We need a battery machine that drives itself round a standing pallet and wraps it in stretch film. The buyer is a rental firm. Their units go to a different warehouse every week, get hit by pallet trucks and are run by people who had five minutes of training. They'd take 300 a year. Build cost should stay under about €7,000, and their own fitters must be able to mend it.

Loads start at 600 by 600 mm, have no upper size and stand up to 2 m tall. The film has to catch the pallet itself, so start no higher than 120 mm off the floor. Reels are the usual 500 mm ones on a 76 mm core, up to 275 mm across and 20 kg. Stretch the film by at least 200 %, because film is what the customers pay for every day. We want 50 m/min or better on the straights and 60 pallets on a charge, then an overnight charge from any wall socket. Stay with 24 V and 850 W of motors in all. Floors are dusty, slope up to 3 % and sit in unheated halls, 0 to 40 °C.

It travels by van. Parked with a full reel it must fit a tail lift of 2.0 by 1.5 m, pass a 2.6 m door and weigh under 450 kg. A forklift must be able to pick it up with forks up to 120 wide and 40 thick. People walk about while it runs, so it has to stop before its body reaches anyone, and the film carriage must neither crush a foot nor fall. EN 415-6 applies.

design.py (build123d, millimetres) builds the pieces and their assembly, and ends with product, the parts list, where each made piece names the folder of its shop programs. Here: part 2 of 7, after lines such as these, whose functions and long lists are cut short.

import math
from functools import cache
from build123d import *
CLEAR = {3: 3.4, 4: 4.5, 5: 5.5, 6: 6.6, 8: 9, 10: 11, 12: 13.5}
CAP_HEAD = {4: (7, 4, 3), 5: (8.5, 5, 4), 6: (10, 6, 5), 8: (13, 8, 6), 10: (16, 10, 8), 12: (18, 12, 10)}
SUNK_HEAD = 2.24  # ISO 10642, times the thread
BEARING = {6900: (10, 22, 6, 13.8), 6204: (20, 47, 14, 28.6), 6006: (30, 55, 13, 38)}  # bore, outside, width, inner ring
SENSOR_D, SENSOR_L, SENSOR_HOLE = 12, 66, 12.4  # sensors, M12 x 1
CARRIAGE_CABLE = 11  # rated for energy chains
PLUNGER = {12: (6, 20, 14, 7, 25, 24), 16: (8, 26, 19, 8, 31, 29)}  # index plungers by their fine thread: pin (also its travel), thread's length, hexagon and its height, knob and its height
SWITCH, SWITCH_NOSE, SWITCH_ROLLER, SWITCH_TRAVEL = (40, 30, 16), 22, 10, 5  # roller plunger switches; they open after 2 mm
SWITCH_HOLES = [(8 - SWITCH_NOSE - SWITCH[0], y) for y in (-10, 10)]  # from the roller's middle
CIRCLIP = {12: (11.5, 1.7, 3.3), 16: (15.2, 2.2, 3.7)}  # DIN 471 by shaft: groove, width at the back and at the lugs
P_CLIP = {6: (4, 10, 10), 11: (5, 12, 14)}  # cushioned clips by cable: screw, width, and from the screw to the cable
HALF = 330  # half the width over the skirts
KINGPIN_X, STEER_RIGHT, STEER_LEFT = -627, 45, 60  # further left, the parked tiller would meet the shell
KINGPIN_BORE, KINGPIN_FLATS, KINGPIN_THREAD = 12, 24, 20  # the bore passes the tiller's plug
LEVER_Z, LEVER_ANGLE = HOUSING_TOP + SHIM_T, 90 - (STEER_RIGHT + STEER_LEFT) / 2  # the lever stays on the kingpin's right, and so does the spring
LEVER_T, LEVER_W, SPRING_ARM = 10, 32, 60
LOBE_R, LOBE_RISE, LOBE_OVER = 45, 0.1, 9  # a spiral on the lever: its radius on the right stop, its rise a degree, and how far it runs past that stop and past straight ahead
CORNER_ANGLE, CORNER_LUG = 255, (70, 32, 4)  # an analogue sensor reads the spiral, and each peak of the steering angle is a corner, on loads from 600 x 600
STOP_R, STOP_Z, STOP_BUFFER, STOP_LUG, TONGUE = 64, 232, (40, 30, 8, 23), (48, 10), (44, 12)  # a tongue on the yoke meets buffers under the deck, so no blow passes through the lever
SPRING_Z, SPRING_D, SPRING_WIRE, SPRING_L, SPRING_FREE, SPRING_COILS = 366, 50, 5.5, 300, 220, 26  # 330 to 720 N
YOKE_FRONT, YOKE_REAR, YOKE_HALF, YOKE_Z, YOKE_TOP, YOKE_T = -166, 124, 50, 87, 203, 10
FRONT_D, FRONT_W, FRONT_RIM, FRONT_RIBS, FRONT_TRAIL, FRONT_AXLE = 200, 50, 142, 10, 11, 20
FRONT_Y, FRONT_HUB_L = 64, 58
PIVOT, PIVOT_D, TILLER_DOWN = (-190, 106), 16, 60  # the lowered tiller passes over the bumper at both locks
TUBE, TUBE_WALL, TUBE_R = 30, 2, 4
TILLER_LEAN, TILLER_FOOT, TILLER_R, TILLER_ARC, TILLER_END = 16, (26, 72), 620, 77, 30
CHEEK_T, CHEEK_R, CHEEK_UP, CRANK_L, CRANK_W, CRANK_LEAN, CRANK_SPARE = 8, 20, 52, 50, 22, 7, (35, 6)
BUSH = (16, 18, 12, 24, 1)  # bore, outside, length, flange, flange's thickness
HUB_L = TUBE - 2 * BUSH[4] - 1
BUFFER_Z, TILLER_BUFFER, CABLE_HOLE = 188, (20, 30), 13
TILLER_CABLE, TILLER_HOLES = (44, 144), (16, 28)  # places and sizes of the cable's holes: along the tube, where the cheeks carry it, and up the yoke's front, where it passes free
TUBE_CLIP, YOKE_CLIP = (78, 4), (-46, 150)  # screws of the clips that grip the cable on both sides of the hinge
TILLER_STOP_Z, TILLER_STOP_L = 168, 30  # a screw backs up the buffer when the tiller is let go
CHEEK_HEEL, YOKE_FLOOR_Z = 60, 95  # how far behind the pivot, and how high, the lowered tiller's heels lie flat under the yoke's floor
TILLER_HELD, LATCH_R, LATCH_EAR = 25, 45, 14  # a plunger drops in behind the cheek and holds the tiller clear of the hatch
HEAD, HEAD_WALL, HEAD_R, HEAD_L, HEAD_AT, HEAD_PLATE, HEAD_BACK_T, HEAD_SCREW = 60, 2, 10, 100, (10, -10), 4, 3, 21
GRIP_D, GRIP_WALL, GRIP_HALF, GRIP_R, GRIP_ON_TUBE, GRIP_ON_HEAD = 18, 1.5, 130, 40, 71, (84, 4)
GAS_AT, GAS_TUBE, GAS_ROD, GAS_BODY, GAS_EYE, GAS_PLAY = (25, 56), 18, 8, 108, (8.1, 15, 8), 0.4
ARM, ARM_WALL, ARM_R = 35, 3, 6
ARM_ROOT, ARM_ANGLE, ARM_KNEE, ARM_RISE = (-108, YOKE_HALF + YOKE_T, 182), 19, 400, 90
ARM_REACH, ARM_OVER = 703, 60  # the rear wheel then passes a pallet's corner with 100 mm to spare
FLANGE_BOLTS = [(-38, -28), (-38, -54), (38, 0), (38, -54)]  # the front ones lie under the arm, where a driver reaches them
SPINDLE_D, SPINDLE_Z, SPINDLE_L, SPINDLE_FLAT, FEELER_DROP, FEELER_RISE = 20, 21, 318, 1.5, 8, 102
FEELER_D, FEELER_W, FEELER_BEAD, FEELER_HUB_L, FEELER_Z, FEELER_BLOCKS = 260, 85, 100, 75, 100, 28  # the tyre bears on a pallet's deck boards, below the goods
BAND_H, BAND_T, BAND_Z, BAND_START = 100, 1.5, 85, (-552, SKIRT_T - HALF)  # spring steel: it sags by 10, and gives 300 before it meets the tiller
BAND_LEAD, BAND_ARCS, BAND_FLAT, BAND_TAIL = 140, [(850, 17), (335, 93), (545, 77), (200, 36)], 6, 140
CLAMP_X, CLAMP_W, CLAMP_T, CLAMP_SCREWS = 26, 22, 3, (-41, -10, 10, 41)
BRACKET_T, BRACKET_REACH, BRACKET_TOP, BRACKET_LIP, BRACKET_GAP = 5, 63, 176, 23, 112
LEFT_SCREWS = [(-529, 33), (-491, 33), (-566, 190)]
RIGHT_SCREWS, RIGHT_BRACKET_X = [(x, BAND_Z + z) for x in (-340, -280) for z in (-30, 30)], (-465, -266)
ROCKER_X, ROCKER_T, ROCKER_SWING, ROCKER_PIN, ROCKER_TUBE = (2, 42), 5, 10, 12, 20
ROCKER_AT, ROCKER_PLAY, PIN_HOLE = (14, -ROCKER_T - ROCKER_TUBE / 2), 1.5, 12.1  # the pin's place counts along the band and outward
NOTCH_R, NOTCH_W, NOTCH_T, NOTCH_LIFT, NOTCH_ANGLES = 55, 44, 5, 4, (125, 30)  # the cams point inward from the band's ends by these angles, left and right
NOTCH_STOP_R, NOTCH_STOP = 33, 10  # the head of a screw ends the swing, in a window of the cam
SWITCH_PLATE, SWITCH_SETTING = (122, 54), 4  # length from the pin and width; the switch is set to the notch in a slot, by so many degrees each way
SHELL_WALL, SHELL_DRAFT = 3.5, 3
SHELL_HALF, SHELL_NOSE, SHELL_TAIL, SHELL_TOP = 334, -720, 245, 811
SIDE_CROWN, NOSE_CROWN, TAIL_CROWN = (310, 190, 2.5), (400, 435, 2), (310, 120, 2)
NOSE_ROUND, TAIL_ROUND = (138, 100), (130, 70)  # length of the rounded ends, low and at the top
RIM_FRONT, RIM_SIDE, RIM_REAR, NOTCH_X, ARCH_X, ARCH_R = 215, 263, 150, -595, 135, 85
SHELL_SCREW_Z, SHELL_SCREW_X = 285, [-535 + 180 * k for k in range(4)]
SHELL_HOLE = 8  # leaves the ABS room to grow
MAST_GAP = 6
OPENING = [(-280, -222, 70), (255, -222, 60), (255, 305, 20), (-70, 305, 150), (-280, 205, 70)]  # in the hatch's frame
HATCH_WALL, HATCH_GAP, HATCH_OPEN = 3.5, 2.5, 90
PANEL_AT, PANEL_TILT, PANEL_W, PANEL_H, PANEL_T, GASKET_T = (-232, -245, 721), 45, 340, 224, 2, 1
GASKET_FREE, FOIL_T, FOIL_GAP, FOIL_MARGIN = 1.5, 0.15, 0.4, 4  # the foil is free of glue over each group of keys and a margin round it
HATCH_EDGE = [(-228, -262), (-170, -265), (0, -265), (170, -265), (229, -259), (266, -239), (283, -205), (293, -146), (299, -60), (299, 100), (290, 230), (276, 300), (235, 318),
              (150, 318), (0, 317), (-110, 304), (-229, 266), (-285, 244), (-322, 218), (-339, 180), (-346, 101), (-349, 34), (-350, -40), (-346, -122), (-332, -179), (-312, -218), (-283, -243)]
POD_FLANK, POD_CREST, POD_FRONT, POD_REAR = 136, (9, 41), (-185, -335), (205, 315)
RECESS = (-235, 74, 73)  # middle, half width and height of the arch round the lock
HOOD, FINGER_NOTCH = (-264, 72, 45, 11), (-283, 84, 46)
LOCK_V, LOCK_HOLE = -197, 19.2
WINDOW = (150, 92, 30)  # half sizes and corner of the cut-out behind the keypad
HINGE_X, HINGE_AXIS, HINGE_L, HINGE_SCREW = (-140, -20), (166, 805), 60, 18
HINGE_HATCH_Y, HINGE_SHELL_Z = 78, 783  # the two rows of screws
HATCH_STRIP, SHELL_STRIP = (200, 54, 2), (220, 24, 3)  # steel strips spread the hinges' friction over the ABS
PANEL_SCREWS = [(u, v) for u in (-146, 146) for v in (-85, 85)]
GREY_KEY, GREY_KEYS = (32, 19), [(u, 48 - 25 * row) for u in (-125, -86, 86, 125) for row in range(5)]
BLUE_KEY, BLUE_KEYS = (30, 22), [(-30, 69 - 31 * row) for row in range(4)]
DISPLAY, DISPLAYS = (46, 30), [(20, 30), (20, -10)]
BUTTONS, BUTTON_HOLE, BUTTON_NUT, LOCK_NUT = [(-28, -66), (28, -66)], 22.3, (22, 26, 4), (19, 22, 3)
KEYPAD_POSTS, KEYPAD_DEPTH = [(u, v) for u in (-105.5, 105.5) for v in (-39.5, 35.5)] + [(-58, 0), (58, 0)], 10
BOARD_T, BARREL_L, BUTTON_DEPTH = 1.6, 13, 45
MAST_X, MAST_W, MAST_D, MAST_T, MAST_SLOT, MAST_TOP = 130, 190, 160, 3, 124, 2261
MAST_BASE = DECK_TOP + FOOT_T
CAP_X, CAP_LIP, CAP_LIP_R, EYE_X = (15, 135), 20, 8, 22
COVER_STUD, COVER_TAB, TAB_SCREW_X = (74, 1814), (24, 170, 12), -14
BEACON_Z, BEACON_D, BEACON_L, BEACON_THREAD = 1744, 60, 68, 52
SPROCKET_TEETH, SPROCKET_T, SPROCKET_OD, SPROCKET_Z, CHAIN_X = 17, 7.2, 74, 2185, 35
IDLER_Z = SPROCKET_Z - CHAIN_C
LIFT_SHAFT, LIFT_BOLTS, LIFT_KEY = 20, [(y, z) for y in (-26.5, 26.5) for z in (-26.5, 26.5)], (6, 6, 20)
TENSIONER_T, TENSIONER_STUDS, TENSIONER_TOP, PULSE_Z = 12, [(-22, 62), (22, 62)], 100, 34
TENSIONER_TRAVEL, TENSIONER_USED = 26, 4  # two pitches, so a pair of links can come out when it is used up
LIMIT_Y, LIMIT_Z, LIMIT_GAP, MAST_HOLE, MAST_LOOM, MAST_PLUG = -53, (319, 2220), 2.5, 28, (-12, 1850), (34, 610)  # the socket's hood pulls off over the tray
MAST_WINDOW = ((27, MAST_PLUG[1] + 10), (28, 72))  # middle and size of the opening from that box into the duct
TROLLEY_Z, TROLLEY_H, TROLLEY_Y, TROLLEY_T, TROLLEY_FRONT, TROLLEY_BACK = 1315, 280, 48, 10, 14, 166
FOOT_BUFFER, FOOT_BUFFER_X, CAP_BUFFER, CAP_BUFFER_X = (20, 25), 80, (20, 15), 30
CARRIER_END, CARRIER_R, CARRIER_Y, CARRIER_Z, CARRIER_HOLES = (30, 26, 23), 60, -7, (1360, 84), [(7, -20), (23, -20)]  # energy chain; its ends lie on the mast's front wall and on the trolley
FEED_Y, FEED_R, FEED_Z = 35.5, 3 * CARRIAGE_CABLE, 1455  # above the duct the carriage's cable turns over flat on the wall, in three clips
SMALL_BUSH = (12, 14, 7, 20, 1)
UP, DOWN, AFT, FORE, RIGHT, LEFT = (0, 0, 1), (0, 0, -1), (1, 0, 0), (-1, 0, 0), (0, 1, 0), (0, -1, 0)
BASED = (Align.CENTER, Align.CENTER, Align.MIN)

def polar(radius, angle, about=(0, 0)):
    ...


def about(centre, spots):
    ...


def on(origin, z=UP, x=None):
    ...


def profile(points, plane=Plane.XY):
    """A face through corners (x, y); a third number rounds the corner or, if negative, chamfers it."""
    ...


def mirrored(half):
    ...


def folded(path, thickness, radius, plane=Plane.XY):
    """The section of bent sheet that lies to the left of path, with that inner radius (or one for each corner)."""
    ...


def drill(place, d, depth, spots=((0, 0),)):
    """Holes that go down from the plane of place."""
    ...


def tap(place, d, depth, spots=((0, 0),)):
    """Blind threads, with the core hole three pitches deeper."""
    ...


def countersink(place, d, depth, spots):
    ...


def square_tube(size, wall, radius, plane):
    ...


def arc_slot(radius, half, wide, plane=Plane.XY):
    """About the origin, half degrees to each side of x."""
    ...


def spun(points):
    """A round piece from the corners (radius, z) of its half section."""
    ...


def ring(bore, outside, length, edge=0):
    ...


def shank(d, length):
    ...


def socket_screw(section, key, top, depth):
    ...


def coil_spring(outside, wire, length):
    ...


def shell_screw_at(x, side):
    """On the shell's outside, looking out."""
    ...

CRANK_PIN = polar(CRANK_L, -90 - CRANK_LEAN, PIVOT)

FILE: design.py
def make_steering_lever():
    spiral = [polar(LOBE_R + LOBE_RISE * past, CORNER_ANGLE - LEVER_ANGLE + past) for past in (-STEER_RIGHT - LOBE_OVER, -STEER_RIGHT / 2, LOBE_OVER)]
    with BuildPart() as lever:
        with BuildSketch():
            SlotCenterPoint((SPRING_ARM / 2, 0), (0, 0), LEVER_W)
            Circle(26)
            with BuildLine():
                ThreePointArc(*spiral)
                Polyline(spiral[-1], (0, 0), spiral[0])
            make_face()
            with BuildSketch(mode=Mode.SUBTRACT):
                Circle(BEARING[6006][0] / 2 + 0.1)
                Rectangle(SPRING_ARM, KINGPIN_FLATS + 0.2, mode=Mode.INTERSECT)
            with Locations((SPRING_ARM, 0)):
                Circle(6.15, mode=Mode.SUBTRACT)
        extrude(amount=LEVER_T)
    return lever.part


def make_spring_post():
    z = SPRING_Z - LEVER_Z - LEVER_T
    return spun([(0, -6), (6, -6, -0.5), (6, 0), (9, 0), (9, z - 3.5), (6.5, z - 3.5), (6.5, z + 3.5), (9, z + 3.5), (9, z + 9, -1), (0, z + 9)])


def make_steering_spring():
    return coil_spring(SPRING_D, SPRING_WIRE, SPRING_L)


LATCH_AT = polar(LATCH_R, 90 + TILLER_LEAN + TILLER_HELD - math.degrees(math.asin((TUBE + PLUNGER[16][0] + 0.2) / 2 / LATCH_R)), PIVOT)


def yoke_side(threads, ear=()):
    with BuildPart() as side:
        extrude(profile([*ear, (YOKE_FRONT, YOKE_Z, 3), (-35, YOKE_Z, 10), (-5, GAS_AT[1] - 14, 15), (GAS_AT[0] + 16, GAS_AT[1] - 14, 15), (65, YOKE_Z, 10), (YOKE_REAR, YOKE_Z, 3), (YOKE_REAR, YOKE_TOP, 3), (YOKE_FRONT, YOKE_TOP)]), YOKE_T)
        face = Pos(0, 0, YOKE_T)
        drill(face, FRONT_AXLE + 0.3, YOKE_T, [(FRONT_TRAIL, FRONT_D / 2)])
        drill(face, 8.3, YOKE_T, [GAS_AT])
        if threads:
            drill(face, 8, YOKE_T, threads)
            drill(face, 16, YOKE_T, [LATCH_AT])
            drill(face, CLEAR[4], YOKE_T, [YOKE_CLIP])
    return side.part


def make_left_yoke_side():
    return yoke_side([])


def make_right_yoke_side():
    tip, low, high = LATCH_AT[0] - LATCH_EAR, LATCH_AT[1] - LATCH_EAR, LATCH_AT[1] + LATCH_EAR
    return yoke_side([(ARM_ROOT[0] + x, ARM_ROOT[2] + z) for x, z in FLANGE_BOLTS], [(YOKE_FRONT, high, 5), (tip, high, LATCH_EAR - 2), (tip, low, LATCH_EAR - 2), (YOKE_FRONT, low, 5)])


YOKE_INNER = YOKE_HALF - YOKE_T


def make_yoke_top():
    with BuildPart() as top:
        extrude(profile(mirrored([(YOKE_FRONT + YOKE_T, YOKE_INNER), (YOKE_REAR - 3, YOKE_INNER)])), YOKE_T)
        Hole(BEARING[6006][0] / 2 + 0.15)
    return top.part


def make_stop_tongue():
    wide, thick = TONGUE
    with BuildPart() as tongue:
        extrude(profile(mirrored([(0, wide / 2), (STOP_Z + STOP_BUFFER[0] / 2 + 1 - YOKE_TOP, wide / 2, 5)])), thick)
    return tongue.part


def make_yoke_floor():
    with BuildPart() as floor:
        extrude(profile(mirrored([(YOKE_FRONT + YOKE_T, YOKE_INNER), (PIVOT[0] + CHEEK_HEEL + 4, YOKE_INNER)])), YOKE_T)
    return floor.part


def make_yoke_front():
    """The tiller's cheeks pass under its shoulders; x is the height above the floor."""
    shoulder = PIVOT[1] + 2
    with BuildPart() as front:
        extrude(profile(mirrored([(YOKE_Z, HUB_L / 2, 2), (shoulder, HUB_L / 2, 1), (shoulder, YOKE_INNER), (YOKE_TOP, YOKE_INNER)])), YOKE_T)
        drill(Pos(0, 0, YOKE_T), 6, YOKE_T, [(BUFFER_Z, 0), (TILLER_STOP_Z, 0)])
        drill(Pos(0, 0, YOKE_T), TILLER_HOLES[1], YOKE_T, [(TILLER_CABLE[1], 0)])
    return front.part


def make_tiller_hub():
    radius = YOKE_FRONT - PIVOT[0]
    return spun([(BUSH[1] / 2, 0, -0.5), (radius, 0, -0.5), (radius, HUB_L, -0.5), (BUSH[1] / 2, HUB_L, -0.5)])


FRONT_END = FRONT_Y + FRONT_HUB_L


def make_front_axle():
    end, radius = FRONT_END - 0.5, FRONT_AXLE / 2 - 0.01
    with BuildPart() as axle:
        revolve(profile([(0, -end), (radius, -end, -1), (radius, end, -1), (0, end)], Plane.XZ), Axis.Z)
        tap(Pos(0, 0, end), 8, 17)
        tap(on((0, 0, -end), DOWN), 8, 17)
    return axle.part


def make_front_spacer():
    return ring(FRONT_AXLE + 0.5, 28, FRONT_Y - YOKE_HALF, 0.5)


def make_front_wheel():
    rim, out = FRONT_RIM / 2, FRONT_HUB_L - 2
    with BuildPart() as wheel:
        revolve(profile([(21, 2), (30, 2), (30, 26, 3), (rim - 5, 26, 3), (rim - 5, 6), (rim, 6), (rim, out, 1), (rim - 5, out, 1), (rim - 7, 34, 3), (30, 34, 3), (29, out, 2), (21, out)], Plane.XZ), Axis.Z)
        with Locations((0, 0, 31)), PolarLocations(rim / 2 + 12, FRONT_RIBS):
            Box(rim - 31, 5, 2 * out - 70)
    return wheel.part


def make_front_tyre():
    return spun([(FRONT_RIM / 2, 6), (FRONT_D / 2 - 12, 6, 6), (FRONT_D / 2, 11, 6), (FRONT_D / 2, FRONT_W + 1, 6), (FRONT_D / 2 - 12, FRONT_W + 6, 6), (FRONT_RIM / 2, FRONT_W + 6)])


def wheel_bearings(length):
    """The inner rings and seals of a wheel's two bearings, as one."""
    return spun([(10, 0), (14, 0), (14, 3), (20.95, 3), (20.95, length - 3), (14, length - 3), (14, length), (10, length)])


def make_front_bearing():
    return wheel_bearings(FRONT_HUB_L)


# ---- Tiller; its sizes count from the pivot, in the plane that it is rolled in
TILLER_CENTRE = polar(TILLER_R, TILLER_LEAN, polar(TILLER_FOOT[1], 90 + TILLER_LEAN))
HEAD_RISE = 90 + TILLER_LEAN - TILLER_ARC


def along_tiller(angle):
    return polar(-TILLER_R, TILLER_LEAN - angle, TILLER_CENTRE)


HEAD_BACK = polar(HEAD_AT[1], HEAD_RISE + 90, polar(HEAD_AT[0], HEAD_RISE, along_tiller(TILLER_ARC)))
GRIP_ENDS = along_tiller(GRIP_ON_TUBE), polar(GRIP_ON_HEAD[1], HEAD_RISE + 90, polar(GRIP_ON_HEAD[0], HEAD_RISE, HEAD_BACK))
GRIP_SPAN = math.dist(*GRIP_ENDS)
TILLER_ENTRY = on(polar(TUBE / 2, TILLER_LEAN, polar(TILLER_CABLE[0], 90 + TILLER_LEAN)), polar(1, TILLER_LEAN))
TUBE_CLIP_SEAT = on((*polar(TUBE_CLIP[1], TILLER_LEAN, polar(TUBE_CLIP[0], 90 + TILLER_LEAN)), TUBE_WALL - TUBE / 2), UP, polar(1, 90 + TILLER_LEAN))  # inside the right wall


def make_tiller_tube():
    start = polar(TILLER_FOOT[0], 90 + TILLER_LEAN)
    with BuildPart() as tube:
        with BuildLine() as path:
            Line(start, along_tiller(0))
            ThreePointArc(along_tiller(0), along_tiller(TILLER_ARC / 2), along_tiller(TILLER_ARC))
            PolarLine(along_tiller(TILLER_ARC), TILLER_END, HEAD_RISE)
        sweep(square_tube(TUBE, TUBE_WALL, TUBE_R, Plane(start, x_dir=UP, z_dir=polar(1, 90 + TILLER_LEAN))), path.line)
        drill(TILLER_ENTRY, TILLER_HOLES[0], TUBE_WALL + 1)
        drill(TUBE_CLIP_SEAT, CLEAR[4], TUBE_WALL)
    return tube.part


def make_tiller_cheek():
    floor = YOKE_FLOOR_Z - PIVOT[1]
    with BuildPart() as cheek:
        with BuildSketch():
            Circle(CHEEK_R)
            SlotCenterPoint(polar(CHEEK_UP / 2, 90 + TILLER_LEAN), (0, 0), TUBE)
            SlotCenterPoint(polar(CRANK_L / 2, -90 - CRANK_LEAN), (0, 0), CRANK_W)
            add(Rot(0, 0, -TILLER_DOWN) * profile([(0, floor), (CHEEK_HEEL, floor), (CHEEK_HEEL, floor - 10, 5), polar(CRANK_L + CRANK_W / 2 - 1, TILLER_DOWN - 90 - CRANK_LEAN)]))
        extrude(amount=CHEEK_T)
        Hole(PIVOT_D / 2)
        drill(Pos(0, 0, CHEEK_T), 8.3, CHEEK_T, [polar(CRANK_L, -90 - CRANK_LEAN)])
        drill(Pos(0, 0, CHEEK_T), CRANK_SPARE[1], CHEEK_T, [polar(CRANK_SPARE[0], -90 - CRANK_LEAN)])
    return cheek.part


PIN_GRIP = TUBE + 2 * CHEEK_T + 0.8


def pin_end(d, grip):
    """The half section of a pin's end, from the groove for its circlip on."""
    radius, groove = d / 2 - 0.02, CIRCLIP[d][0] / 2
    return [(radius, -grip), (groove, -grip), (groove, -grip - 1.1), (radius, -grip - 1.1), (radius, -grip - 4, -1), (0, -grip - 4)]


def make_tiller_pin():
    end = pin_end(PIVOT_D, PIN_GRIP)
    return spun([(0, 3), (12, 3, -1), (12, 0), (end[0][0], 0), *end])


@cache
def make_circlip(d):
    groove, back, lug = CIRCLIP[d]
    with BuildPart() as clip:
        with BuildSketch():
            with Locations((-0.4, 0)):
                Circle(groove / 2 + back - 0.4)
            with Locations((groove / 2 + lug - 2.2, 0)):
                RectangleRounded(4.4, d / 2 + 1, 1.5)
            Circle(groove / 2, mode=Mode.SUBTRACT)
            with Locations((d / 2 + 2, 0)):
                Rectangle(8, 1.5, mode=Mode.SUBTRACT)
        extrude(amount=1)
    return clip.part


def make_head_box():
    with BuildPart() as box:
        extrude(square_tube(HEAD, HEAD_WALL, HEAD_R, Plane.XY), HEAD_L)
    return box.part


def make_head_back():
    with BuildPart() as back:
        with BuildSketch():
            RectangleRounded(HEAD - 2 * HEAD_WALL - 0.2, HEAD - 2 * HEAD_WALL - 0.2, HEAD_R - HEAD_WALL)
            with Locations((0, -HEAD_AT[1])):
                RectangleRounded(TUBE + 0.2, TUBE + 0.2, TUBE_R, mode=Mode.SUBTRACT)
        extrude(amount=HEAD_BACK_T)
    return back.part


def make_head_rim():
    with BuildPart() as rim:
        with BuildSketch():
            RectangleRounded(HEAD - 2 * HEAD_WALL - 0.2, HEAD - 2 * HEAD_WALL - 0.2, HEAD_R - HEAD_WALL)
            RectangleRounded(32, 44, 4, mode=Mode.SUBTRACT)
        extrude(amount=HEAD_PLATE)
        drill(Pos(0, 0, HEAD_PLATE), 4, HEAD_PLATE, [(-HEAD_SCREW, 0), (HEAD_SCREW, 0)])
    return rim.part


def make_head_lid():
    with BuildPart() as lid:
        with BuildSketch():
            RectangleRounded(HEAD, HEAD, HEAD_R)
            with Locations((0, 6)):
                Circle(BUTTON_HOLE / 2, mode=Mode.SUBTRACT)
        extrude(amount=HEAD_PLATE)
        countersink(Pos(0, 0, HEAD_PLATE), 4, HEAD_PLATE, [(-HEAD_SCREW, 0), (HEAD_SCREW, 0)])
    return lid.part


def make_tiller_grip():
    """x runs from the end on the tube to the end on the head, y outward."""
    with BuildPart() as grip:
        with BuildLine() as path:
            FilletPolyline((0, TUBE / 2), (0, GRIP_HALF), (GRIP_SPAN, GRIP_HALF), (GRIP_SPAN, HEAD / 2), radius=GRIP_R)
        with BuildSketch(Plane((0, TUBE / 2), z_dir=RIGHT)):
            Circle(GRIP_D / 2)
            Circle(GRIP_D / 2 - GRIP_WALL, mode=Mode.SUBTRACT)
        sweep(path=path.line)
    return grip.part


def panel_body(front, depth):
    """The barrel and contacts of a one-piece 22 mm switch, in a panel whose face is z = 0."""
    return [(0, -depth), (10, -depth, 1), (10, -BARREL_L), (11, -BARREL_L), (11, 0), *front]


def make_drive_button():
    with BuildPart() as button:
        revolve(profile(panel_body([(0, 0)], BUTTON_DEPTH), Plane.XZ), Axis.Z)
        with BuildSketch():
            SlotOverall(32, 29)
        extrude(amount=10)
    return button.part


def make_drive_button_cap():
    with BuildPart() as cap:
        with BuildSketch():
            Ellipse(6.5, 11)
        extrude(amount=2)
    return cap.part


GAS_L = math.dist(GAS_AT, CRANK_PIN)


def gas_eye(x):
    with Locations(on((0, 0, x), AFT)):
        Cylinder(GAS_EYE[1] / 2, GAS_EYE[2])
        Cylinder(GAS_EYE[0] / 2, GAS_EYE[2] + 1, mode=Mode.SUBTRACT)


def make_gas_spring_tube():
    with BuildPart() as tube:
        revolve(profile([(0, 5), (3.5, 5), (3.5, 18), (GAS_TUBE / 2, 18, 2), (GAS_TUBE / 2, 18 + GAS_BODY, 1), (GAS_ROD / 2 + 0.03, 18 + GAS_BODY), (GAS_ROD / 2 + 0.03, 24), (0, 24)], Plane.XZ), Axis.Z)
        gas_eye(0)
    return tube.part


def make_gas_spring_rod():
    with BuildPart() as rod:
        revolve(profile([(0, 98), (GAS_ROD / 2, 98), (GAS_ROD / 2, GAS_L - 12), (3.5, GAS_L - 12), (3.5, GAS_L - 5), (0, GAS_L - 5)], Plane.XZ), Axis.Z)
        gas_eye(GAS_L)
    return rod.part


def make_long_gas_spacer():
    return ring(8.5, 14, YOKE_INNER - GAS_EYE[2] / 2 - GAS_PLAY, 0.3)


def make_short_gas_spacer():
    return ring(8.5, 14, TUBE / 2 - GAS_EYE[2] / 2 - GAS_PLAY, 0.3)


# ---- Feeler
def make_arm_flange():
    with BuildPart() as flange:
        extrude(profile([(-52, -66, 8), (52, -66, 8), (52, YOKE_TOP - ARM_ROOT[2], 8), (-52, YOKE_TOP - ARM_ROOT[2], 8)]), YOKE_T)
        drill(Pos(0, 0, YOKE_T), CLEAR[8], YOKE_T, FLANGE_BOLTS)
    return flange.part


def mitred(length, start, end):
    """Arm tube along x; start and end: (mitre, bevel) of its cuts."""
    with BuildPart() as tube:
        extrude(square_tube(ARM, ARM_WALL, ARM_R, Plane.YZ.offset(-ARM)), length + 2 * ARM)
        for x, (mitre, bevel), keep in ((0, start, Keep.TOP), (length, end, Keep.BOTTOM)):
            split(bisect_by=Plane((x, 0, 0), z_dir=(1, -math.tan(math.radians(mitre)), -math.tan(math.radians(bevel)))), keep=keep)
    return tube.part


ARM_CUTS = {"lower": (ARM_KNEE, (ARM_ANGLE, 0), (0, -45)), "upright": (ARM_RISE, (0, 45), (0, 45)), "upper": (ARM_REACH + ARM_OVER - ARM_KNEE, (0, -45), (0, 0))}


def make_lower_arm():
    return mitred(*ARM_CUTS["lower"])


def make_arm_upright():
    return mitred(*ARM_CUTS["upright"])


def make_upper_arm():
    with BuildPart() as arm:
        add(mitred(*ARM_CUTS["upper"]))
        drill(Pos(ARM_REACH - ARM_KNEE, 0, ARM / 2), SPINDLE_D + 0.2, ARM)
        drill(on((ARM_REACH - ARM_KNEE, -ARM / 2, 0), LEFT), CLEAR[8], ARM_WALL)
    return arm.part


def make_arm_plug():
    with BuildPart() as plug:
        with BuildSketch():
            RectangleRounded(ARM, ARM, ARM_R)
        extrude(amount=5)
        extrude(square_tube(ARM - 2 * ARM_WALL + 0.08, 2.5, ARM_R - ARM_WALL + 0.04, Plane.XY), -16)
    return plug.part


CLAMP_Z = ARM_ROOT[2] + ARM_RISE - SPINDLE_Z


def make_feeler_spindle():
    radius = SPINDLE_D / 2 - 0.02
    with BuildPart() as spindle:
        revolve(profile([(0, 0), (radius, 0, -1), (radius, SPINDLE_L, -1), (0, SPINDLE_L)], Plane.XZ), Axis.Z)
        with Locations((0, SPINDLE_FLAT - SPINDLE_D / 2 - 5, CLAMP_Z - FEELER_RISE - 4)):
            Box(SPINDLE_D, 10, FEELER_RISE + FEELER_DROP + 8, align=BASED, mode=Mode.SUBTRACT)  # the clamp screw bears on this flat, and its ends are the stops
    return spindle.part


@cache
def make_collar(bore, outside, high, screw):
    with BuildPart() as collar:
        add(ring(bore, outside, high, 0.8))
        drill(on((outside / 2, 0, high / 2), AFT), screw, outside / 2)
    return collar.part


def make_feeler_rim():
    bead, half = FEELER_BEAD / 2, FEELER_HUB_L / 2 - 2
    return spun([(21, -half), (26, -half), (26, -3), (bead - 3, -3), (bead - 3, -31), (bead + 9, -31), (bead + 9, -28), (bead, -28), (bead, 28), (bead + 9, 28), (bead + 9, 31), (bead - 3, 31), (bead - 3, 3), (26, 3), (26, half), (21, half)])


def make_feeler_bearing():
    return wheel_bearings(FEELER_HUB_L)


def make_feeler_tyre():
    crown, tread = FEELER_W / 2, 4
    middle = FEELER_D / 2 - tread - crown
    with BuildPart() as tyre:
        revolve(profile([(FEELER_BEAD / 2, -28), (FEELER_BEAD / 2 + 9, -28), (FEELER_BEAD / 2 + 16, -crown, 12), (middle + crown, -crown, crown - 0.5), (middle + crown, crown, crown - 0.5), (FEELER_BEAD / 2 + 16, crown, 12),
                         (FEELER_BEAD / 2 + 9, 28), (FEELER_BEAD / 2, 28)], Plane.XZ), Axis.Z)
        blocks = [Rot(0, 0, (k + row % 2 / 2) * 360 / FEELER_BLOCKS) * Pos(middle, 0, 0) * Rot(0, 20 * row, 0) * Pos(crown - 0.5, 0, 0) * Rot(45, 0, 0) for row in range(-3, 4) for k in range(FEELER_BLOCKS)]
        with Locations(*blocks):
            Box(2 * tread + 1, 14, 14)  # diamond blocks
    return tyre.part


# ---- Bumper
def band_path():
    """Corners of the band's inner face."""
    points, heading, run = [BAND_START], 180, BAND_LEAD
    for radius, angle in BAND_ARCS:
        leg = radius * math.tan(math.radians(angle / 2))
        points.append(polar(run + leg, heading, points[-1]))
        heading, run = heading - angle, leg + BAND_FLAT
    return [*points, polar(run - BAND_FLAT + BAND_TAIL, heading, points[-1])], heading


BAND_END, BAND_HEADING = band_path()[0][-1], band_path()[1]
BAND_ENDS = [on((*BAND_START, BAND_Z), LEFT, FORE), on((*BAND_END, BAND_Z), polar(1, BAND_HEADING + 90), polar(-1, BAND_HEADING))]  # x forward along the band, z outward
CLAMP_HOLES = [(CLAMP_X, y) for y in CLAMP_SCREWS]
BRACKET_Z = (BAND_Z - BRACKET_GAP / 2, BAND_Z + BRACKET_GAP / 2)  # the faces between which a rocker turns
ROCKER_PINS = [tuple((end * Pos(ROCKER_AT[0], 0, ROCKER_AT[1])).position)[:2] for end in BAND_ENDS]
ROCKER_AXES = [Pos(at) * Rot(0, 0, heading) for at, heading in zip(ROCKER_PINS, (180 - NOTCH_ANGLES[0], 180 + BAND_HEADING + NOTCH_ANGLES[1]))]  # on the floor, with x toward the switch
ROCKER_L, ROCKER_GRIP = BRACKET_GAP - 2 * SMALL_BUSH[4] - ROCKER_PLAY, BRACKET_GAP + 2 * BRACKET_T + 0.8
NOTCH_ROLLER = NOTCH_R + SWITCH_ROLLER / 2 - NOTCH_LIFT
BUMPER_SWITCH = on((NOTCH_ROLLER, 0, BRACKET_Z[1]), DOWN, FORE)  # it hangs under the upper lug


def make_bumper_band():
    with BuildPart() as band:
        extrude(folded(band_path()[0], BAND_T, [radius for radius, _ in BAND_ARCS], Plane.XY.offset(BAND_Z - BAND_H / 2)), BAND_H)
        for end in BAND_ENDS:
            drill(end * Pos(0, 0, BAND_T), CLEAR[5], BAND_T, CLAMP_HOLES)
    return band.part


def make_bumper_clamp():
    with BuildPart() as clamp:
        with BuildSketch():
            with Locations((CLAMP_X, 0)):
                RectangleRounded(CLAMP_W, BAND_H, 2)
        extrude(amount=CLAMP_T)
        drill(Pos(0, 0, CLAMP_T), CLEAR[5], CLAMP_T, CLAMP_HOLES)
    return clamp.part


def make_left_bracket():
    """In the frame of the band's left end, where y points down; the rocker swings under its arm."""
    foot, top, tail = BRACKET_GAP / 2 + BRACKET_T + 4, BAND_Z - BRACKET_TOP, BAND_START[0] - LEFT_SCREWS[1][0] - 15
    ear, crest = BAND_START[0] - LEFT_SCREWS[2][0], BAND_Z - LEFT_SCREWS[2][1] - 12
    with BuildPart() as bracket:
        extrude(profile([(BRACKET_REACH, top, 3), (ear + 14, top, 3), (ear + 14, crest, 10), (ear - 14, crest, 10), (ear - 14, top, 3), (tail, top, 3), (tail, foot, 3), (-4, foot, 2), (-4, -BRACKET_GAP / 2, 3),
                         (BRACKET_REACH, -BRACKET_GAP / 2, 3)]), -BRACKET_T)
        drill(Pos(), 5, BRACKET_T, [(BAND_START[0] - x, BAND_Z - z) for x, z in LEFT_SCREWS])
    return bracket.part


def from_pin(k, x, y, *corner):
    """A place in the plan, counted from a rocker's pin toward its switch."""
    return (*tuple((ROCKER_AXES[k] * Pos(x, y)).position)[:2], *corner)


def switch_seat(k):
    """The holes of an upper lug: for the pin, the stop screw and the switch."""
    top, (back, aside) = ROCKER_AXES[k] * Pos(0, 0, BRACKET_Z[1] + BRACKET_T), SWITCH_HOLES[1]
    radius, half = math.hypot(NOTCH_ROLLER - back, aside), math.degrees(math.atan2(aside, NOTCH_ROLLER - back)) + SWITCH_SETTING
    drill(top, PIN_HOLE, BRACKET_T)
    drill(top, CLEAR[NOTCH_STOP], BRACKET_T, [(NOTCH_STOP_R, 0)])
    extrude(arc_slot(radius, half, BRACKET_T, Plane(top)), -BRACKET_T, mode=Mode.SUBTRACT)


def make_pivot_lug():
    """Under the band's left end."""
    (x, y), inner = BAND_START, BAND_START[1] + BRACKET_T
    with BuildPart() as lug:
        extrude(profile([(x + 40, inner), (x, inner, 2), (x, y - BRACKET_LIP, 5), (x - BRACKET_REACH, y - BRACKET_LIP, 10), (x - BRACKET_REACH, inner, 10), (x - 28, inner + 26, 15), (x + 40, inner + 26, 8)],
                        Plane.XY.offset(BRACKET_Z[0])), -BRACKET_T)
        drill(Pos(*ROCKER_PINS[0], BRACKET_Z[0]), PIN_HOLE, BRACKET_T)
    return lug.part


def make_right_bracket():
    """A channel on the skirt, whose flanges are the rocker's lugs."""
    (front, rear), (low, high), (long, wide), (x, y), flat = RIGHT_BRACKET_X, BRACKET_Z, SWITCH_PLATE, ROCKER_PINS[1], HALF + 2 * BRACKET_T + 6
    with BuildPart() as bracket:
        extrude(folded([(flat, high + BRACKET_T), (HALF, high + BRACKET_T), (HALF, low - BRACKET_T), (flat, low - BRACKET_T)], BRACKET_T, BRACKET_T, Plane.YZ.offset(front)), rear - front)
        extrude(profile([(front, flat), (rear, flat), (rear, flat + 14, 8), (x, y + 22, 20), (front, flat + 14, 8)], Plane.XY.offset(low)), -BRACKET_T)
        extrude(profile([(front, flat), (rear, flat), (rear, flat + 14, 8), from_pin(1, 0, -wide / 2, 20), from_pin(1, long, -wide / 2, 8), from_pin(1, long, wide / 2, 8), (front, flat + 6, 3)], Plane.XY.offset(high)), BRACKET_T)
        switch_seat(1)
        drill(Pos(x, y, low), PIN_HOLE, BRACKET_T)
        for x, z in RIGHT_SCREWS:
            drill(on((x, HALF + BRACKET_T, z), RIGHT), CLEAR[5], BRACKET_T)
    return bracket.part


def make_switch_plate():
    """The left rocker's upper lug."""
    (long, wide), x, inner = SWITCH_PLATE, ROCKER_PINS[0][0], BAND_START[1] + BRACKET_T
    with BuildPart() as plate:
        extrude(profile([(x - 22, inner), (x + 85, inner), from_pin(0, long, -wide / 2, 8), from_pin(0, long, wide / 2, 8), (x - 22, inner + 24, 15)], Plane.XY.offset(BRACKET_Z[1])), BRACKET_T)
        switch_seat(0)
    return plate.part


def make_bumper_rocker():
    """In the frame of the band's end."""
    with BuildPart() as rocker:
        extrude(profile(mirrored([(x, BAND_H / 2, 2) for x in ROCKER_X])), -ROCKER_T)
        drill(Pos(), 5, ROCKER_T, CLAMP_HOLES)
    return rocker.part

def make_rocker_tube():
    """With a seat bored in each end for a bush."""
    seat, deep, bore = SMALL_BUSH[1] / 2, SMALL_BUSH[2], SMALL_BUSH[1] / 2 - 0.25
    return spun([(seat, 0, -0.5), (ROCKER_TUBE / 2, 0, -0.5), (ROCKER_TUBE / 2, ROCKER_L, -0.5), (seat, ROCKER_L, -0.5), (seat, ROCKER_L - deep), (bore, ROCKER_L - deep), (bore, deep), (seat, deep)])


def make_rocker_pin():
    """Bright bar with a circlip at each end."""
    end = pin_end(ROCKER_PIN, ROCKER_GRIP / 2)
    return spun([*((r, -z, *corner) for r, z, *corner in end[::-1]), *end])


def make_notch_cam():
    """About the rocker's pin; its root lies on the tube."""
    apex, head = NOTCH_ROLLER - SWITCH_ROLLER / math.sqrt(2), CAP_HEAD[NOTCH_STOP][0]
    with BuildPart() as cam:
        with BuildSketch():
            add(profile(mirrored([(ROCKER_TUBE / 4, 0.4 * ROCKER_TUBE), (NOTCH_STOP_R - 10, NOTCH_W / 2, 10), (NOTCH_R, NOTCH_W / 2)])))
            Circle(NOTCH_R, mode=Mode.INTERSECT)
            Circle(ROCKER_TUBE / 2, mode=Mode.SUBTRACT)
            add(profile([(apex + 10, -10), (apex, 0, 2), (apex + 10, 10)]), mode=Mode.SUBTRACT)
            add(arc_slot(NOTCH_STOP_R, ROCKER_SWING - math.degrees(0.5 / NOTCH_STOP_R), head + 1), mode=Mode.SUBTRACT)
        extrude(amount=NOTCH_T / 2, both=True)
    return cam.part


# ---- Shell
def crown(z, knee, _, fullness):
    return 1 - math.sqrt(max(1 - (max(z - knee, 0) / (SHELL_TOP - knee)) ** fullness, 0))


def dome_row(z):
    """The plan at that height: x of the nose, of both ends of the straight sides and of the tail, and the half width."""
    lean = (z - SHELL_SCREW_Z) * math.tan(math.radians(SHELL_DRAFT))
    front, rear = crown(z, *NOSE_CROWN), crown(z, *TAIL_CROWN)
    nose, tail = SHELL_NOSE + lean + NOSE_CROWN[1] * front, SHELL_TAIL - lean - TAIL_CROWN[1] * rear
    return (nose, nose + NOSE_ROUND[0] + (NOSE_ROUND[1] - NOSE_ROUND[0]) * front, tail - TAIL_ROUND[0] - (TAIL_ROUND[1] - TAIL_ROUND[0]) * rear, tail,
            SHELL_HALF - lean - SIDE_CROWN[1] * crown(z, *SIDE_CROWN))


def dome_spot(rise, end, turn):
    z = SIDE_CROWN[0] + (SHELL_TOP - SIDE_CROWN[0]) * (math.sin(rise) if rise > 0 else rise)
    nose, front, rear, tail, half = dome_row(z)
    root, tip = (front, nose) if end < 0 else (rear, tail)
    return Vector(root + (tip - root) * math.cos(turn), end * half * math.sin(turn), z)


@cache
def dome(inset, foot):
    """The shell's body from the height foot upward, lofted through 27 plans that lie inset under its outside."""
    start, plans = (foot - SIDE_CROWN[0]) / (SHELL_TOP - SIDE_CROWN[0]), []
    for k in range(27):
        rise, ends = start + (math.pi / 2 - start) * k / 26, []
        for end in (-1, 1):
            points = []
            for j in range(25):
                turn = math.pi * (j / 24 - 0.5)
                spot = dome_spot(rise, end, turn)
                normal = (dome_spot(rise, end, turn + 1e-4) - dome_spot(rise, end, turn - 1e-4)).cross(spot - dome_spot(rise - 1e-3, end, turn)).normalized() if k < 26 else Vector(UP)
                point = spot - normal * inset
                points.append(point if k else Vector(point.X, point.Y, foot))
            way = Vector(end * abs(points[12].X - points[0].X) * math.pi / 24, 0, 0)
            ends.append(Edge.make_spline(points, [way, -way], parameters=list(range(25)), scale=False))
        plans.append(Wire([ends[0], Edge.make_line(ends[0] @ 1, ends[1] @ 0), ends[1], Edge.make_line(ends[1] @ 1, ends[0] @ 0)]))
    return Solid.make_loft(plans)


HATCH = on(PANEL_AT, (0, *polar(1, 90 + PANEL_TILT)), AFT)
HATCH_TOP = SHELL_TOP + HATCH_GAP + HATCH_WALL
HINGE_SEAT = Vector(0, dome_row(HINGE_SHELL_Z)[4], HINGE_SHELL_Z)
HINGE_SLOPE = Vector(0, 0.2, dome_row(HINGE_SHELL_Z - 0.1)[4] - dome_row(HINGE_SHELL_Z + 0.1)[4]).normalized()
SHELL_HINGE_SCREWS = [on(HINGE_SEAT + (x + dx, 0, 0), HINGE_SLOPE) for x in HINGE_X for dx in (-HINGE_SCREW, HINGE_SCREW)]
HATCH_HINGE_SCREWS = [Pos(x + dx, HINGE_HATCH_Y, HATCH_TOP) for x in HINGE_X for dx in (-HINGE_SCREW, HINGE_SCREW)]
RIM = [(SHELL_NOSE - 50, RIM_REAR - 10), (SHELL_NOSE - 50, RIM_FRONT), (NOTCH_X, RIM_FRONT), (NOTCH_X, RIM_SIDE), (ARCH_X, RIM_SIDE, ARCH_R), (ARCH_X, RIM_REAR - 10)]


def make_shell():
    with BuildPart() as shell:
        add(dome(0, RIM_REAR))
        add(dome(SHELL_WALL, RIM_REAR - 30), mode=Mode.SUBTRACT)
        extrude(profile(RIM, Plane.XZ), SHELL_HALF + 50, both=True, mode=Mode.SUBTRACT)  # over the yoke, the skirts and the rear wheels
        extrude(profile(OPENING, Plane(HATCH).offset(60)), -330, mode=Mode.SUBTRACT)
        extrude(profile(mirrored([(MAST_X - MAST_GAP, MAST_W / 2 + MAST_GAP), (SHELL_TAIL + 50, MAST_W / 2 + MAST_GAP)])), SHELL_TOP + 10, mode=Mode.SUBTRACT)
        for place in [shell_screw_at(x, side) for x in SHELL_SCREW_X for side in (-1, 1)]:
            drill(place * Pos(0, 0, 2), SHELL_HOLE, SHELL_WALL + 4)
        for place in SHELL_HINGE_SCREWS:
            drill(place * Pos(0, 0, 2), CLEAR[5], SHELL_WALL + 4)
    return shell.part


# ---- Hatch: its surface is given as a height over the keypad's plane
def blend(a, b, width):
    """The greater of two heights, with the crease between them rounded."""
    return max(a, b) + max(width - abs(a - b), 0) ** 3 / (6 * width * width)


def ease(value, start, end):
    part = min(max((value - start) / (end - start), 0), 1)
    return part * part * (3 - 2 * part)


def dome_height(u, v):
    cos, sin = polar(1, PANEL_TILT)

    def within(h):
        x, y, z = PANEL_AT[0] + u, PANEL_AT[1] + v * cos - h * sin, PANEL_AT[2] + v * sin + h * cos
        nose, front, rear, tail, half = dome_row(z)
        return z < SHELL_TOP and max((front - x) / (front - nose), (x - rear) / (tail - rear), 0) ** 2 + (y / half) ** 2 < 1

    height, step = 40, 16
    while not within(height):
        height -= step
    while step > 1e-7:
        step /= 2
        height += step * within(height + step)
    return height


def hatch_height(u, v, under):
    """under: the height at which the hatch only follows the shell."""
    crest = POD_CREST[0] + (POD_CREST[1] - POD_CREST[0]) * ease(u, -PANEL_W / 2, PANEL_W / 2) * max(1 - (v / POD_FLANK) ** 2, 0) ** 2
    pod = -blend(-crest, abs(v) - POD_FLANK, 18 + 42 * ease(abs(u), PANEL_W / 2, PANEL_W / 2 + 70))
    rise = blend(pod - under, 0, 4) * ease(u, *POD_FRONT[::-1]) * ease(u, *POD_REAR[::-1]) * ease(v, 260, POD_FLANK)
    arch = (math.hypot(u / RECESS[1], max(v - RECESS[0], 0) / RECESS[2]) - 1) * RECESS[2]
    height = under + rise * ease(arch, -3, 1 + 0.75 * min(rise, 30) + 8)  # the recess round the lock
    height += blend(HOOD[3] * (1 - (u / HOOD[1]) ** 2 - ((v - HOOD[0]) / HOOD[2]) ** 2), 0, 4)  # the finger hood
    across, along = abs(u) - PANEL_W / 2 + 6, abs(v) - PANEL_H / 2 + 6
    away = math.hypot(max(across, 0), max(along, 0)) - 7.5
    return height * ease(away, 0, 5.6 * math.sqrt(max(crest, 9)))  # the keypad's pocket


def stations(start, *runs):
    """From start on, each run (step, end)."""
    places = [start]
    for step, end in runs:
        count, begin = round((end - places[-1]) / step), places[-1]
        places += [begin + (end - begin) * (k + 1) / count for k in range(count)]
    return places


HATCH_U = stations(-360, (15, -210), (7, -189), (4, -165), (11, -110), (5.5, 110), (11, 165), (4.5, 210), (8, 226), (14, 310))
HATCH_V = stations(-278, (7, -173), (3.8, -105), (8, -97), (16, 97), (8, 105), (3.8, 135), (8, 151), (16, 327))


@cache
def hatch_sections():
    """For each u, a spline on the outside and one on the inside."""
    def under(u, v):
        height = dome_height(u, v)
        return height + (HATCH_WALL + HATCH_GAP) * math.sqrt(1 + (dome_height(u + 0.5, v) - dome_height(u - 0.5, v)) ** 2 + (dome_height(u, v + 0.5) - dome_height(u, v - 0.5)) ** 2)

    sections = []
    for u in HATCH_U:
        outside, inside = [], []
        for station in HATCH_V:
            v = station - (85 * (max(-u - 60, 0) / 300) ** 2 + 14 * ease(u, 240, 310)) * (max(station - 135, 0) / 192) ** 2
            height, beside, above = (hatch_height(*spot, under(*spot)) for spot in ((u, v), (u + 0.02, v), (u, v + 0.02)))
            point = Vector(u, v, height) - Vector(height - beside, height - above, 0.02).normalized() * HATCH_WALL
            outside.append(Vector(u, v, height))
            inside.append(Vector(u, point.Y, point.Z) if u in (HATCH_U[0], HATCH_U[-1]) else point)
        sections.append([Edge.make_spline(points, parameters=[v - HATCH_V[0] for v in HATCH_V]) for points in (outside, inside)])
    return sections


def lock_place():
    """On the floor of the recess, looking out; x points down."""
    spot = (HATCH * Pos(0, LOCK_V - 4, dome_height(0, LOCK_V - 4))).position
    normal = Vector(0, -0.2, dome_row(spot.Z - 0.1)[4] - dome_row(spot.Z + 0.1)[4]).normalized()
    return on(spot + normal * (HATCH_WALL + HATCH_GAP), normal, normal.cross(Vector(FORE)))


LOCK = lock_place()


def hatch_outline():
    with BuildSketch() as outline:
        with BuildLine():
            Spline(HATCH_EDGE, periodic=True)
        make_face()
        with Locations((0, FINGER_NOTCH[0])):
            Ellipse(*FINGER_NOTCH[1:], mode=Mode.SUBTRACT)
        add(hatch_window(), mode=Mode.SUBTRACT)
    return outline.sketch


def hatch_window():
    half_u, half_v, corner = WINDOW
    return profile(mirrored([(-half_u, half_v - corner, 12), (corner - half_u, half_v, 12), (half_u - corner, half_v, 12), (half_u, half_v - corner, 12)]))


@cache
def hatch_skin():
    return Solid.make_loft([Wire([outside, Edge.make_line(outside @ 1, inside @ 1), inside, Edge.make_line(inside @ 0, outside @ 0)]) for outside, inside in hatch_sections()])


def make_hatch():
    with BuildPart() as hatch:
        add(hatch_skin())
        extrude(hatch_outline(), 400, both=True, mode=Mode.INTERSECT)
        drill(Pos(0, 0, 1), CLEAR[5], HATCH_WALL + 2, PANEL_SCREWS)
        drill(HATCH.inverse() * LOCK * Pos(0, 0, 2), LOCK_HOLE, HATCH_WALL + 4)
        for place in HATCH_HINGE_SCREWS:
            with Locations(HATCH.inverse() * place * Pos(0, 0, 1)):
                CounterSinkHole(CLEAR[4] / 2, SUNK_HEAD * 2 + 1, HATCH_WALL + 3, 90)
    return hatch.part


LEAF_T, KNUCKLE, LEAF_CRANK, HEEL_L, HEEL_ANGLE = 2, 5.5, -36, 11, -66
SHELL_LEAF = on(HINGE_SEAT - Vector(0, *HINGE_AXIS), HINGE_SLOPE, AFT)
LEAF_ROOT = [(SHELL_LEAF * Pos(0, -12, z)).position for z in (0.5, LEAF_T)]


def make_hatch_leaf():
    """The hinge's leaves are drawn about its pin, which lies along x."""
    crank, row = HATCH_TOP - HATCH_WALL - LEAF_T - HINGE_AXIS[1], HINGE_HATCH_Y - HINGE_AXIS[0]
    seat = crank - HATCH_STRIP[2]
    with BuildPart() as leaf:
        with Locations((0, row, seat)):
            Box(HINGE_L, 22, LEAF_T, align=BASED)
        with BuildSketch(Plane.YZ):
            Circle(KNUCKLE)
            add(folded([(row, seat), (row + 12, seat), (row + 16, crank), (LEAF_CRANK, crank), (0, 0)], LEAF_T, [1, 1, 4]))
            add(Rot(0, 0, HATCH_OPEN + HEEL_ANGLE) * profile([(0, 0), (HEEL_L, 0), (HEEL_L, 3), (0, 3)]))  # heel that stops on the shell
            Circle(3.03, mode=Mode.SUBTRACT)
        extrude(amount=HINGE_L / 4 - 0.1, both=True)
        drill(Pos(0, row, seat + LEAF_T), CLEAR[4], LEAF_T, [(-HINGE_SCREW, 0), (HINGE_SCREW, 0)])
    return leaf.part


def make_shell_leaf():
    with BuildPart() as leaf:
        with Locations(SHELL_LEAF * Pos(0, -3, 0)):
            Box(HINGE_L, 22, LEAF_T, align=BASED)
        with BuildSketch(Plane.YZ):
            Circle(KNUCKLE)
            add(profile([(0, -4), (LEAF_ROOT[0].Y, LEAF_ROOT[0].Z), (LEAF_ROOT[1].Y, LEAF_ROOT[1].Z), (0, 0)]))
        extrude(amount=HINGE_L / 2, both=True)
        with Locations(on((0, 0, 0), AFT)):
            Cylinder(HEEL_L + 1, HINGE_L / 2, mode=Mode.SUBTRACT)
            Cylinder(3, HINGE_L - 2)
        drill(SHELL_LEAF * Pos(0, 0, LEAF_T), CLEAR[5], LEAF_T, [(-HINGE_SCREW, 0), (HINGE_SCREW, 0)])
    return leaf.part


STRIP_HOLES = [(x + dx - sum(HINGE_X) / 2, 0) for x in HINGE_X for dx in (-HINGE_SCREW, HINGE_SCREW)]


def backing_strip(size, edge, d):
    """The screws' row lies on the x axis, that far from the strip's edge."""
    long, wide, thick = size
    with BuildPart() as strip:
        with BuildSketch():
            with Locations((0, edge - wide / 2)):
                RectangleRounded(long, wide, 10)
        extrude(amount=-thick)
        drill(Pos(), CLEAR[d], thick, STRIP_HOLES)
    return strip.part


def make_hatch_strip():
    return backing_strip(HATCH_STRIP, 9, 4)


def make_shell_strip():
    return backing_strip(SHELL_STRIP, SHELL_STRIP[1] / 2, 5)


CAM_DEPTH = 10.5


def make_lock_body():
    return spun([(6, -CAM_DEPTH + 0.1), (9.5, -CAM_DEPTH + 0.1), (9.5, 0), (11.5, 0), (11.5, 3, -1.5), (7.5, 3), (7.5, 1), (6, 1)])


def make_lock_plug():
    with BuildPart() as plug:
        revolve(profile([(0, -CAM_DEPTH), (5.95, -CAM_DEPTH), (5.95, 1.05), (7.4, 1.05), (7.4, 3.2), (0, 3.2)], Plane.XZ), Axis.Z)
        with Locations((0, 0, -CAM_DEPTH - 1.9)):
            Box(7, 7, 1.9, align=BASED)  # square that drives the cam
        with Locations((0, 0, 3.2)):
            Box(8, 1.6, 10, mode=Mode.SUBTRACT)  # keyway
        drill(on((0, 0, -CAM_DEPTH - 1.9), DOWN), 4, 8)
    return plug.part


def make_lock_cam():
    with BuildPart() as cam:
        with BuildSketch():
            SlotCenterPoint((17, 0), (0, 0), 16)
            Rectangle(7.1, 7.1, mode=Mode.SUBTRACT)
        extrude(amount=-2)
    return cam.part


def make_flanged_screw():
    return socket_screw([*shank(4, 6), (5.5, 0), (5.5, 0.8), (3.6, 0.8), (2, 2.4), (0, 2.4)], 2.5, 2.4, 1.4)


# ---- Keypad
PANEL_FACE = GASKET_T + PANEL_T
KEYPAD_Z = PANEL_FACE - KEYPAD_DEPTH - BOARD_T
KEYPAD_EDGE = [(-143, -62, 2), (-48, -62, 2), (-48, -42, 2), (48, -42, 2), (48, -62, 2), (143, -62, 2), (143, 62, 2), (122, 83, 2), (-122, 83, 2), (-143, 62, 2)]


def make_panel_plate():
    with BuildPart() as plate:
        with BuildSketch():
            RectangleRounded(PANEL_W, PANEL_H, 6)
            for size, spots in ((GREY_KEY, GREY_KEYS), (BLUE_KEY, BLUE_KEYS), (DISPLAY, DISPLAYS)):
                with Locations(*spots):
                    RectangleRounded(size[0] + 0.6, size[1] + 0.6, 2, mode=Mode.SUBTRACT)
        extrude(amount=PANEL_T)
        face = Pos(0, 0, PANEL_T)
        drill(face, BUTTON_HOLE, PANEL_T, BUTTONS)
        drill(face, CLEAR[5], PANEL_T, PANEL_SCREWS)
        drill(face, 4.2, PANEL_T, KEYPAD_POSTS)
    return plate.part


def keypad_film(thick):
    """Buttons and screws seal on the plate."""
    with BuildPart() as film:
        with BuildSketch():
            RectangleRounded(PANEL_W - 1, PANEL_H - 1, 5.5)
        extrude(amount=thick)
        drill(Pos(0, 0, thick), 30.5, thick, BUTTONS)
        drill(Pos(0, 0, thick), 10.5, thick, PANEL_SCREWS)
    return film.part


def make_keypad_foil():
    return keypad_film(FOIL_T)


def make_foil_spacer():
    """It alone has glue, and holds the foil clear of the keys."""
    half = len(GREY_KEYS) // 2
    with BuildPart() as spacer:
        add(keypad_film(FOIL_GAP))
        with BuildSketch():
            for size, spots in ((GREY_KEY, GREY_KEYS[:half]), (GREY_KEY, GREY_KEYS[half:]), (BLUE_KEY, BLUE_KEYS)):
                (u0, v1), (u1, v0) = spots[0], spots[-1]
                with Locations(((u0 + u1) / 2, (v0 + v1) / 2)):
                    RectangleRounded(u1 - u0 + size[0] + 2 * FOIL_MARGIN, v1 - v0 + size[1] + 2 * FOIL_MARGIN, FOIL_MARGIN)
            with Locations(*DISPLAYS):
                RectangleRounded(*DISPLAY, 2)
        extrude(amount=FOIL_GAP, mode=Mode.SUBTRACT)
    return spacer.part


def make_panel_gasket():
    """The plate squeezes it by a third."""
    with BuildPart() as gasket:
        with BuildSketch():
            RectangleRounded(PANEL_W, PANEL_H, 6)
            add(hatch_window(), mode=Mode.SUBTRACT)
        extrude(amount=GASKET_FREE)
        drill(Pos(0, 0, GASKET_FREE), CLEAR[5], GASKET_FREE, PANEL_SCREWS)
    return gasket.part


def make_keypad_board():
    with BuildPart() as board:
        extrude(profile(KEYPAD_EDGE), BOARD_T)
        drill(Pos(0, 0, BOARD_T), 3.2, BOARD_T, KEYPAD_POSTS)
    return board.part


@cache
def make_key_switch(width, high):
    """It stands on the board, and its cap fills a window of the plate."""
    with BuildPart() as key:
        Box(12, 12, KEYPAD_DEPTH - 3, align=BASED)
        with BuildSketch(Plane.XY.offset(KEYPAD_DEPTH - 3)):
            RectangleRounded(width, high, 1.8)
        extrude(amount=3)
    return key.part


@cache
def make_display():
    with BuildPart() as display:
        with BuildSketch():
            RectangleRounded(*DISPLAY, 1.8)
        extrude(amount=KEYPAD_DEPTH)
    return display.part


def make_stop_button():
    return spun(panel_body([(14.8, 0), (14.8, 11, 1), (11, 11), (11, 22), (0, 22)], BUTTON_DEPTH))


def make_stop_head():
    return spun([(0, 22), (13, 22), (20, 28, 1), (20, 34, 3), (10, 37, 20), (0, 37)])


def make_reset_button():
    return spun(panel_body([(14.8, 0), (14.8, 11, 1), (0, 11)], BUTTON_DEPTH))


def make_reset_cap():
    return spun([(0, 11), (11.5, 11), (11.5, 14, 1.5), (0, 14)])


# ---- Mast
FEED_CLIPS = [(FEED_Y, FEED_Z - 6, -1), (FEED_Y - 2 * FEED_R, FEED_Z - 6, 1), (CARRIER_Y, CARRIER_Z[0] + 18, -1)]  # y and z of the cable, and the side on which the stud stands
FEED_STUDS = [(y + side * P_CLIP[CARRIAGE_CABLE][2], z) for y, z, side in FEED_CLIPS]


def mast_front(y, z):
    """On the mast's front face, looking forward, with x upward."""
    return on((0, y, z), FORE, UP)


def make_mast():
    half = MAST_W / 2
    with BuildPart() as mast:
        extrude(folded([(MAST_D, MAST_SLOT / 2), (MAST_D, half), (0, half), (0, -half), (MAST_D, -half), (MAST_D, -MAST_SLOT / 2)], MAST_T, MAST_T, Plane.XY.offset(MAST_BASE)), MAST_TOP - MAST_BASE)
        for d, spots in ((36, [(0, SPROCKET_Z)]), (CLEAR[8], [(y, SPROCKET_Z + z) for y, z in LIFT_BOLTS]), (BUTTON_HOLE, [(0, BEACON_Z)]), (5, [(side * COVER_STUD[0], COVER_STUD[1]) for side in (-1, 1)]), (MAST_HOLE, [MAST_LOOM]),
                         (SENSOR_HOLE, [(LIMIT_Y, z) for z in LIMIT_Z]), (8, about((0, IDLER_Z), TENSIONER_STUDS)), (5, [(CARRIER_Y + y, CARRIER_Z[0] - x) for x, y in CARRIER_HOLES] + FEED_STUDS)):
            for y, z in spots:
                drill(mast_front(y, z), d, MAST_T)
        with BuildSketch(Plane(mast_front(0, IDLER_Z))):  # the idler's way as the chain is tensioned
            with Locations(((PULSE_Z - TENSIONER_TRAVEL) / 2 + TENSIONER_USED, 0)):
                SlotCenterToCenter(PULSE_Z + TENSIONER_TRAVEL, 23)
            with Locations((MAST_WINDOW[0][1] - IDLER_Z, MAST_WINDOW[0][0])):
                RectangleRounded(*MAST_WINDOW[1][::-1], 5)
        extrude(amount=-MAST_T, mode=Mode.SUBTRACT)
        with Locations((sum(CAP_X) / 2, 0, MAST_TOP)):
            Box(CAP_X[1] - CAP_X[0] + 1, MAST_W, 2 * MAST_T, mode=Mode.SUBTRACT)  # notches for the cap's bends
    return mast.part


BUFFER_Y = TROLLEY_Y + TROLLEY_T / 2
CAP_BUFFERS = [(CAP_BUFFER_X, side * BUFFER_Y) for side in (-1, 1)]
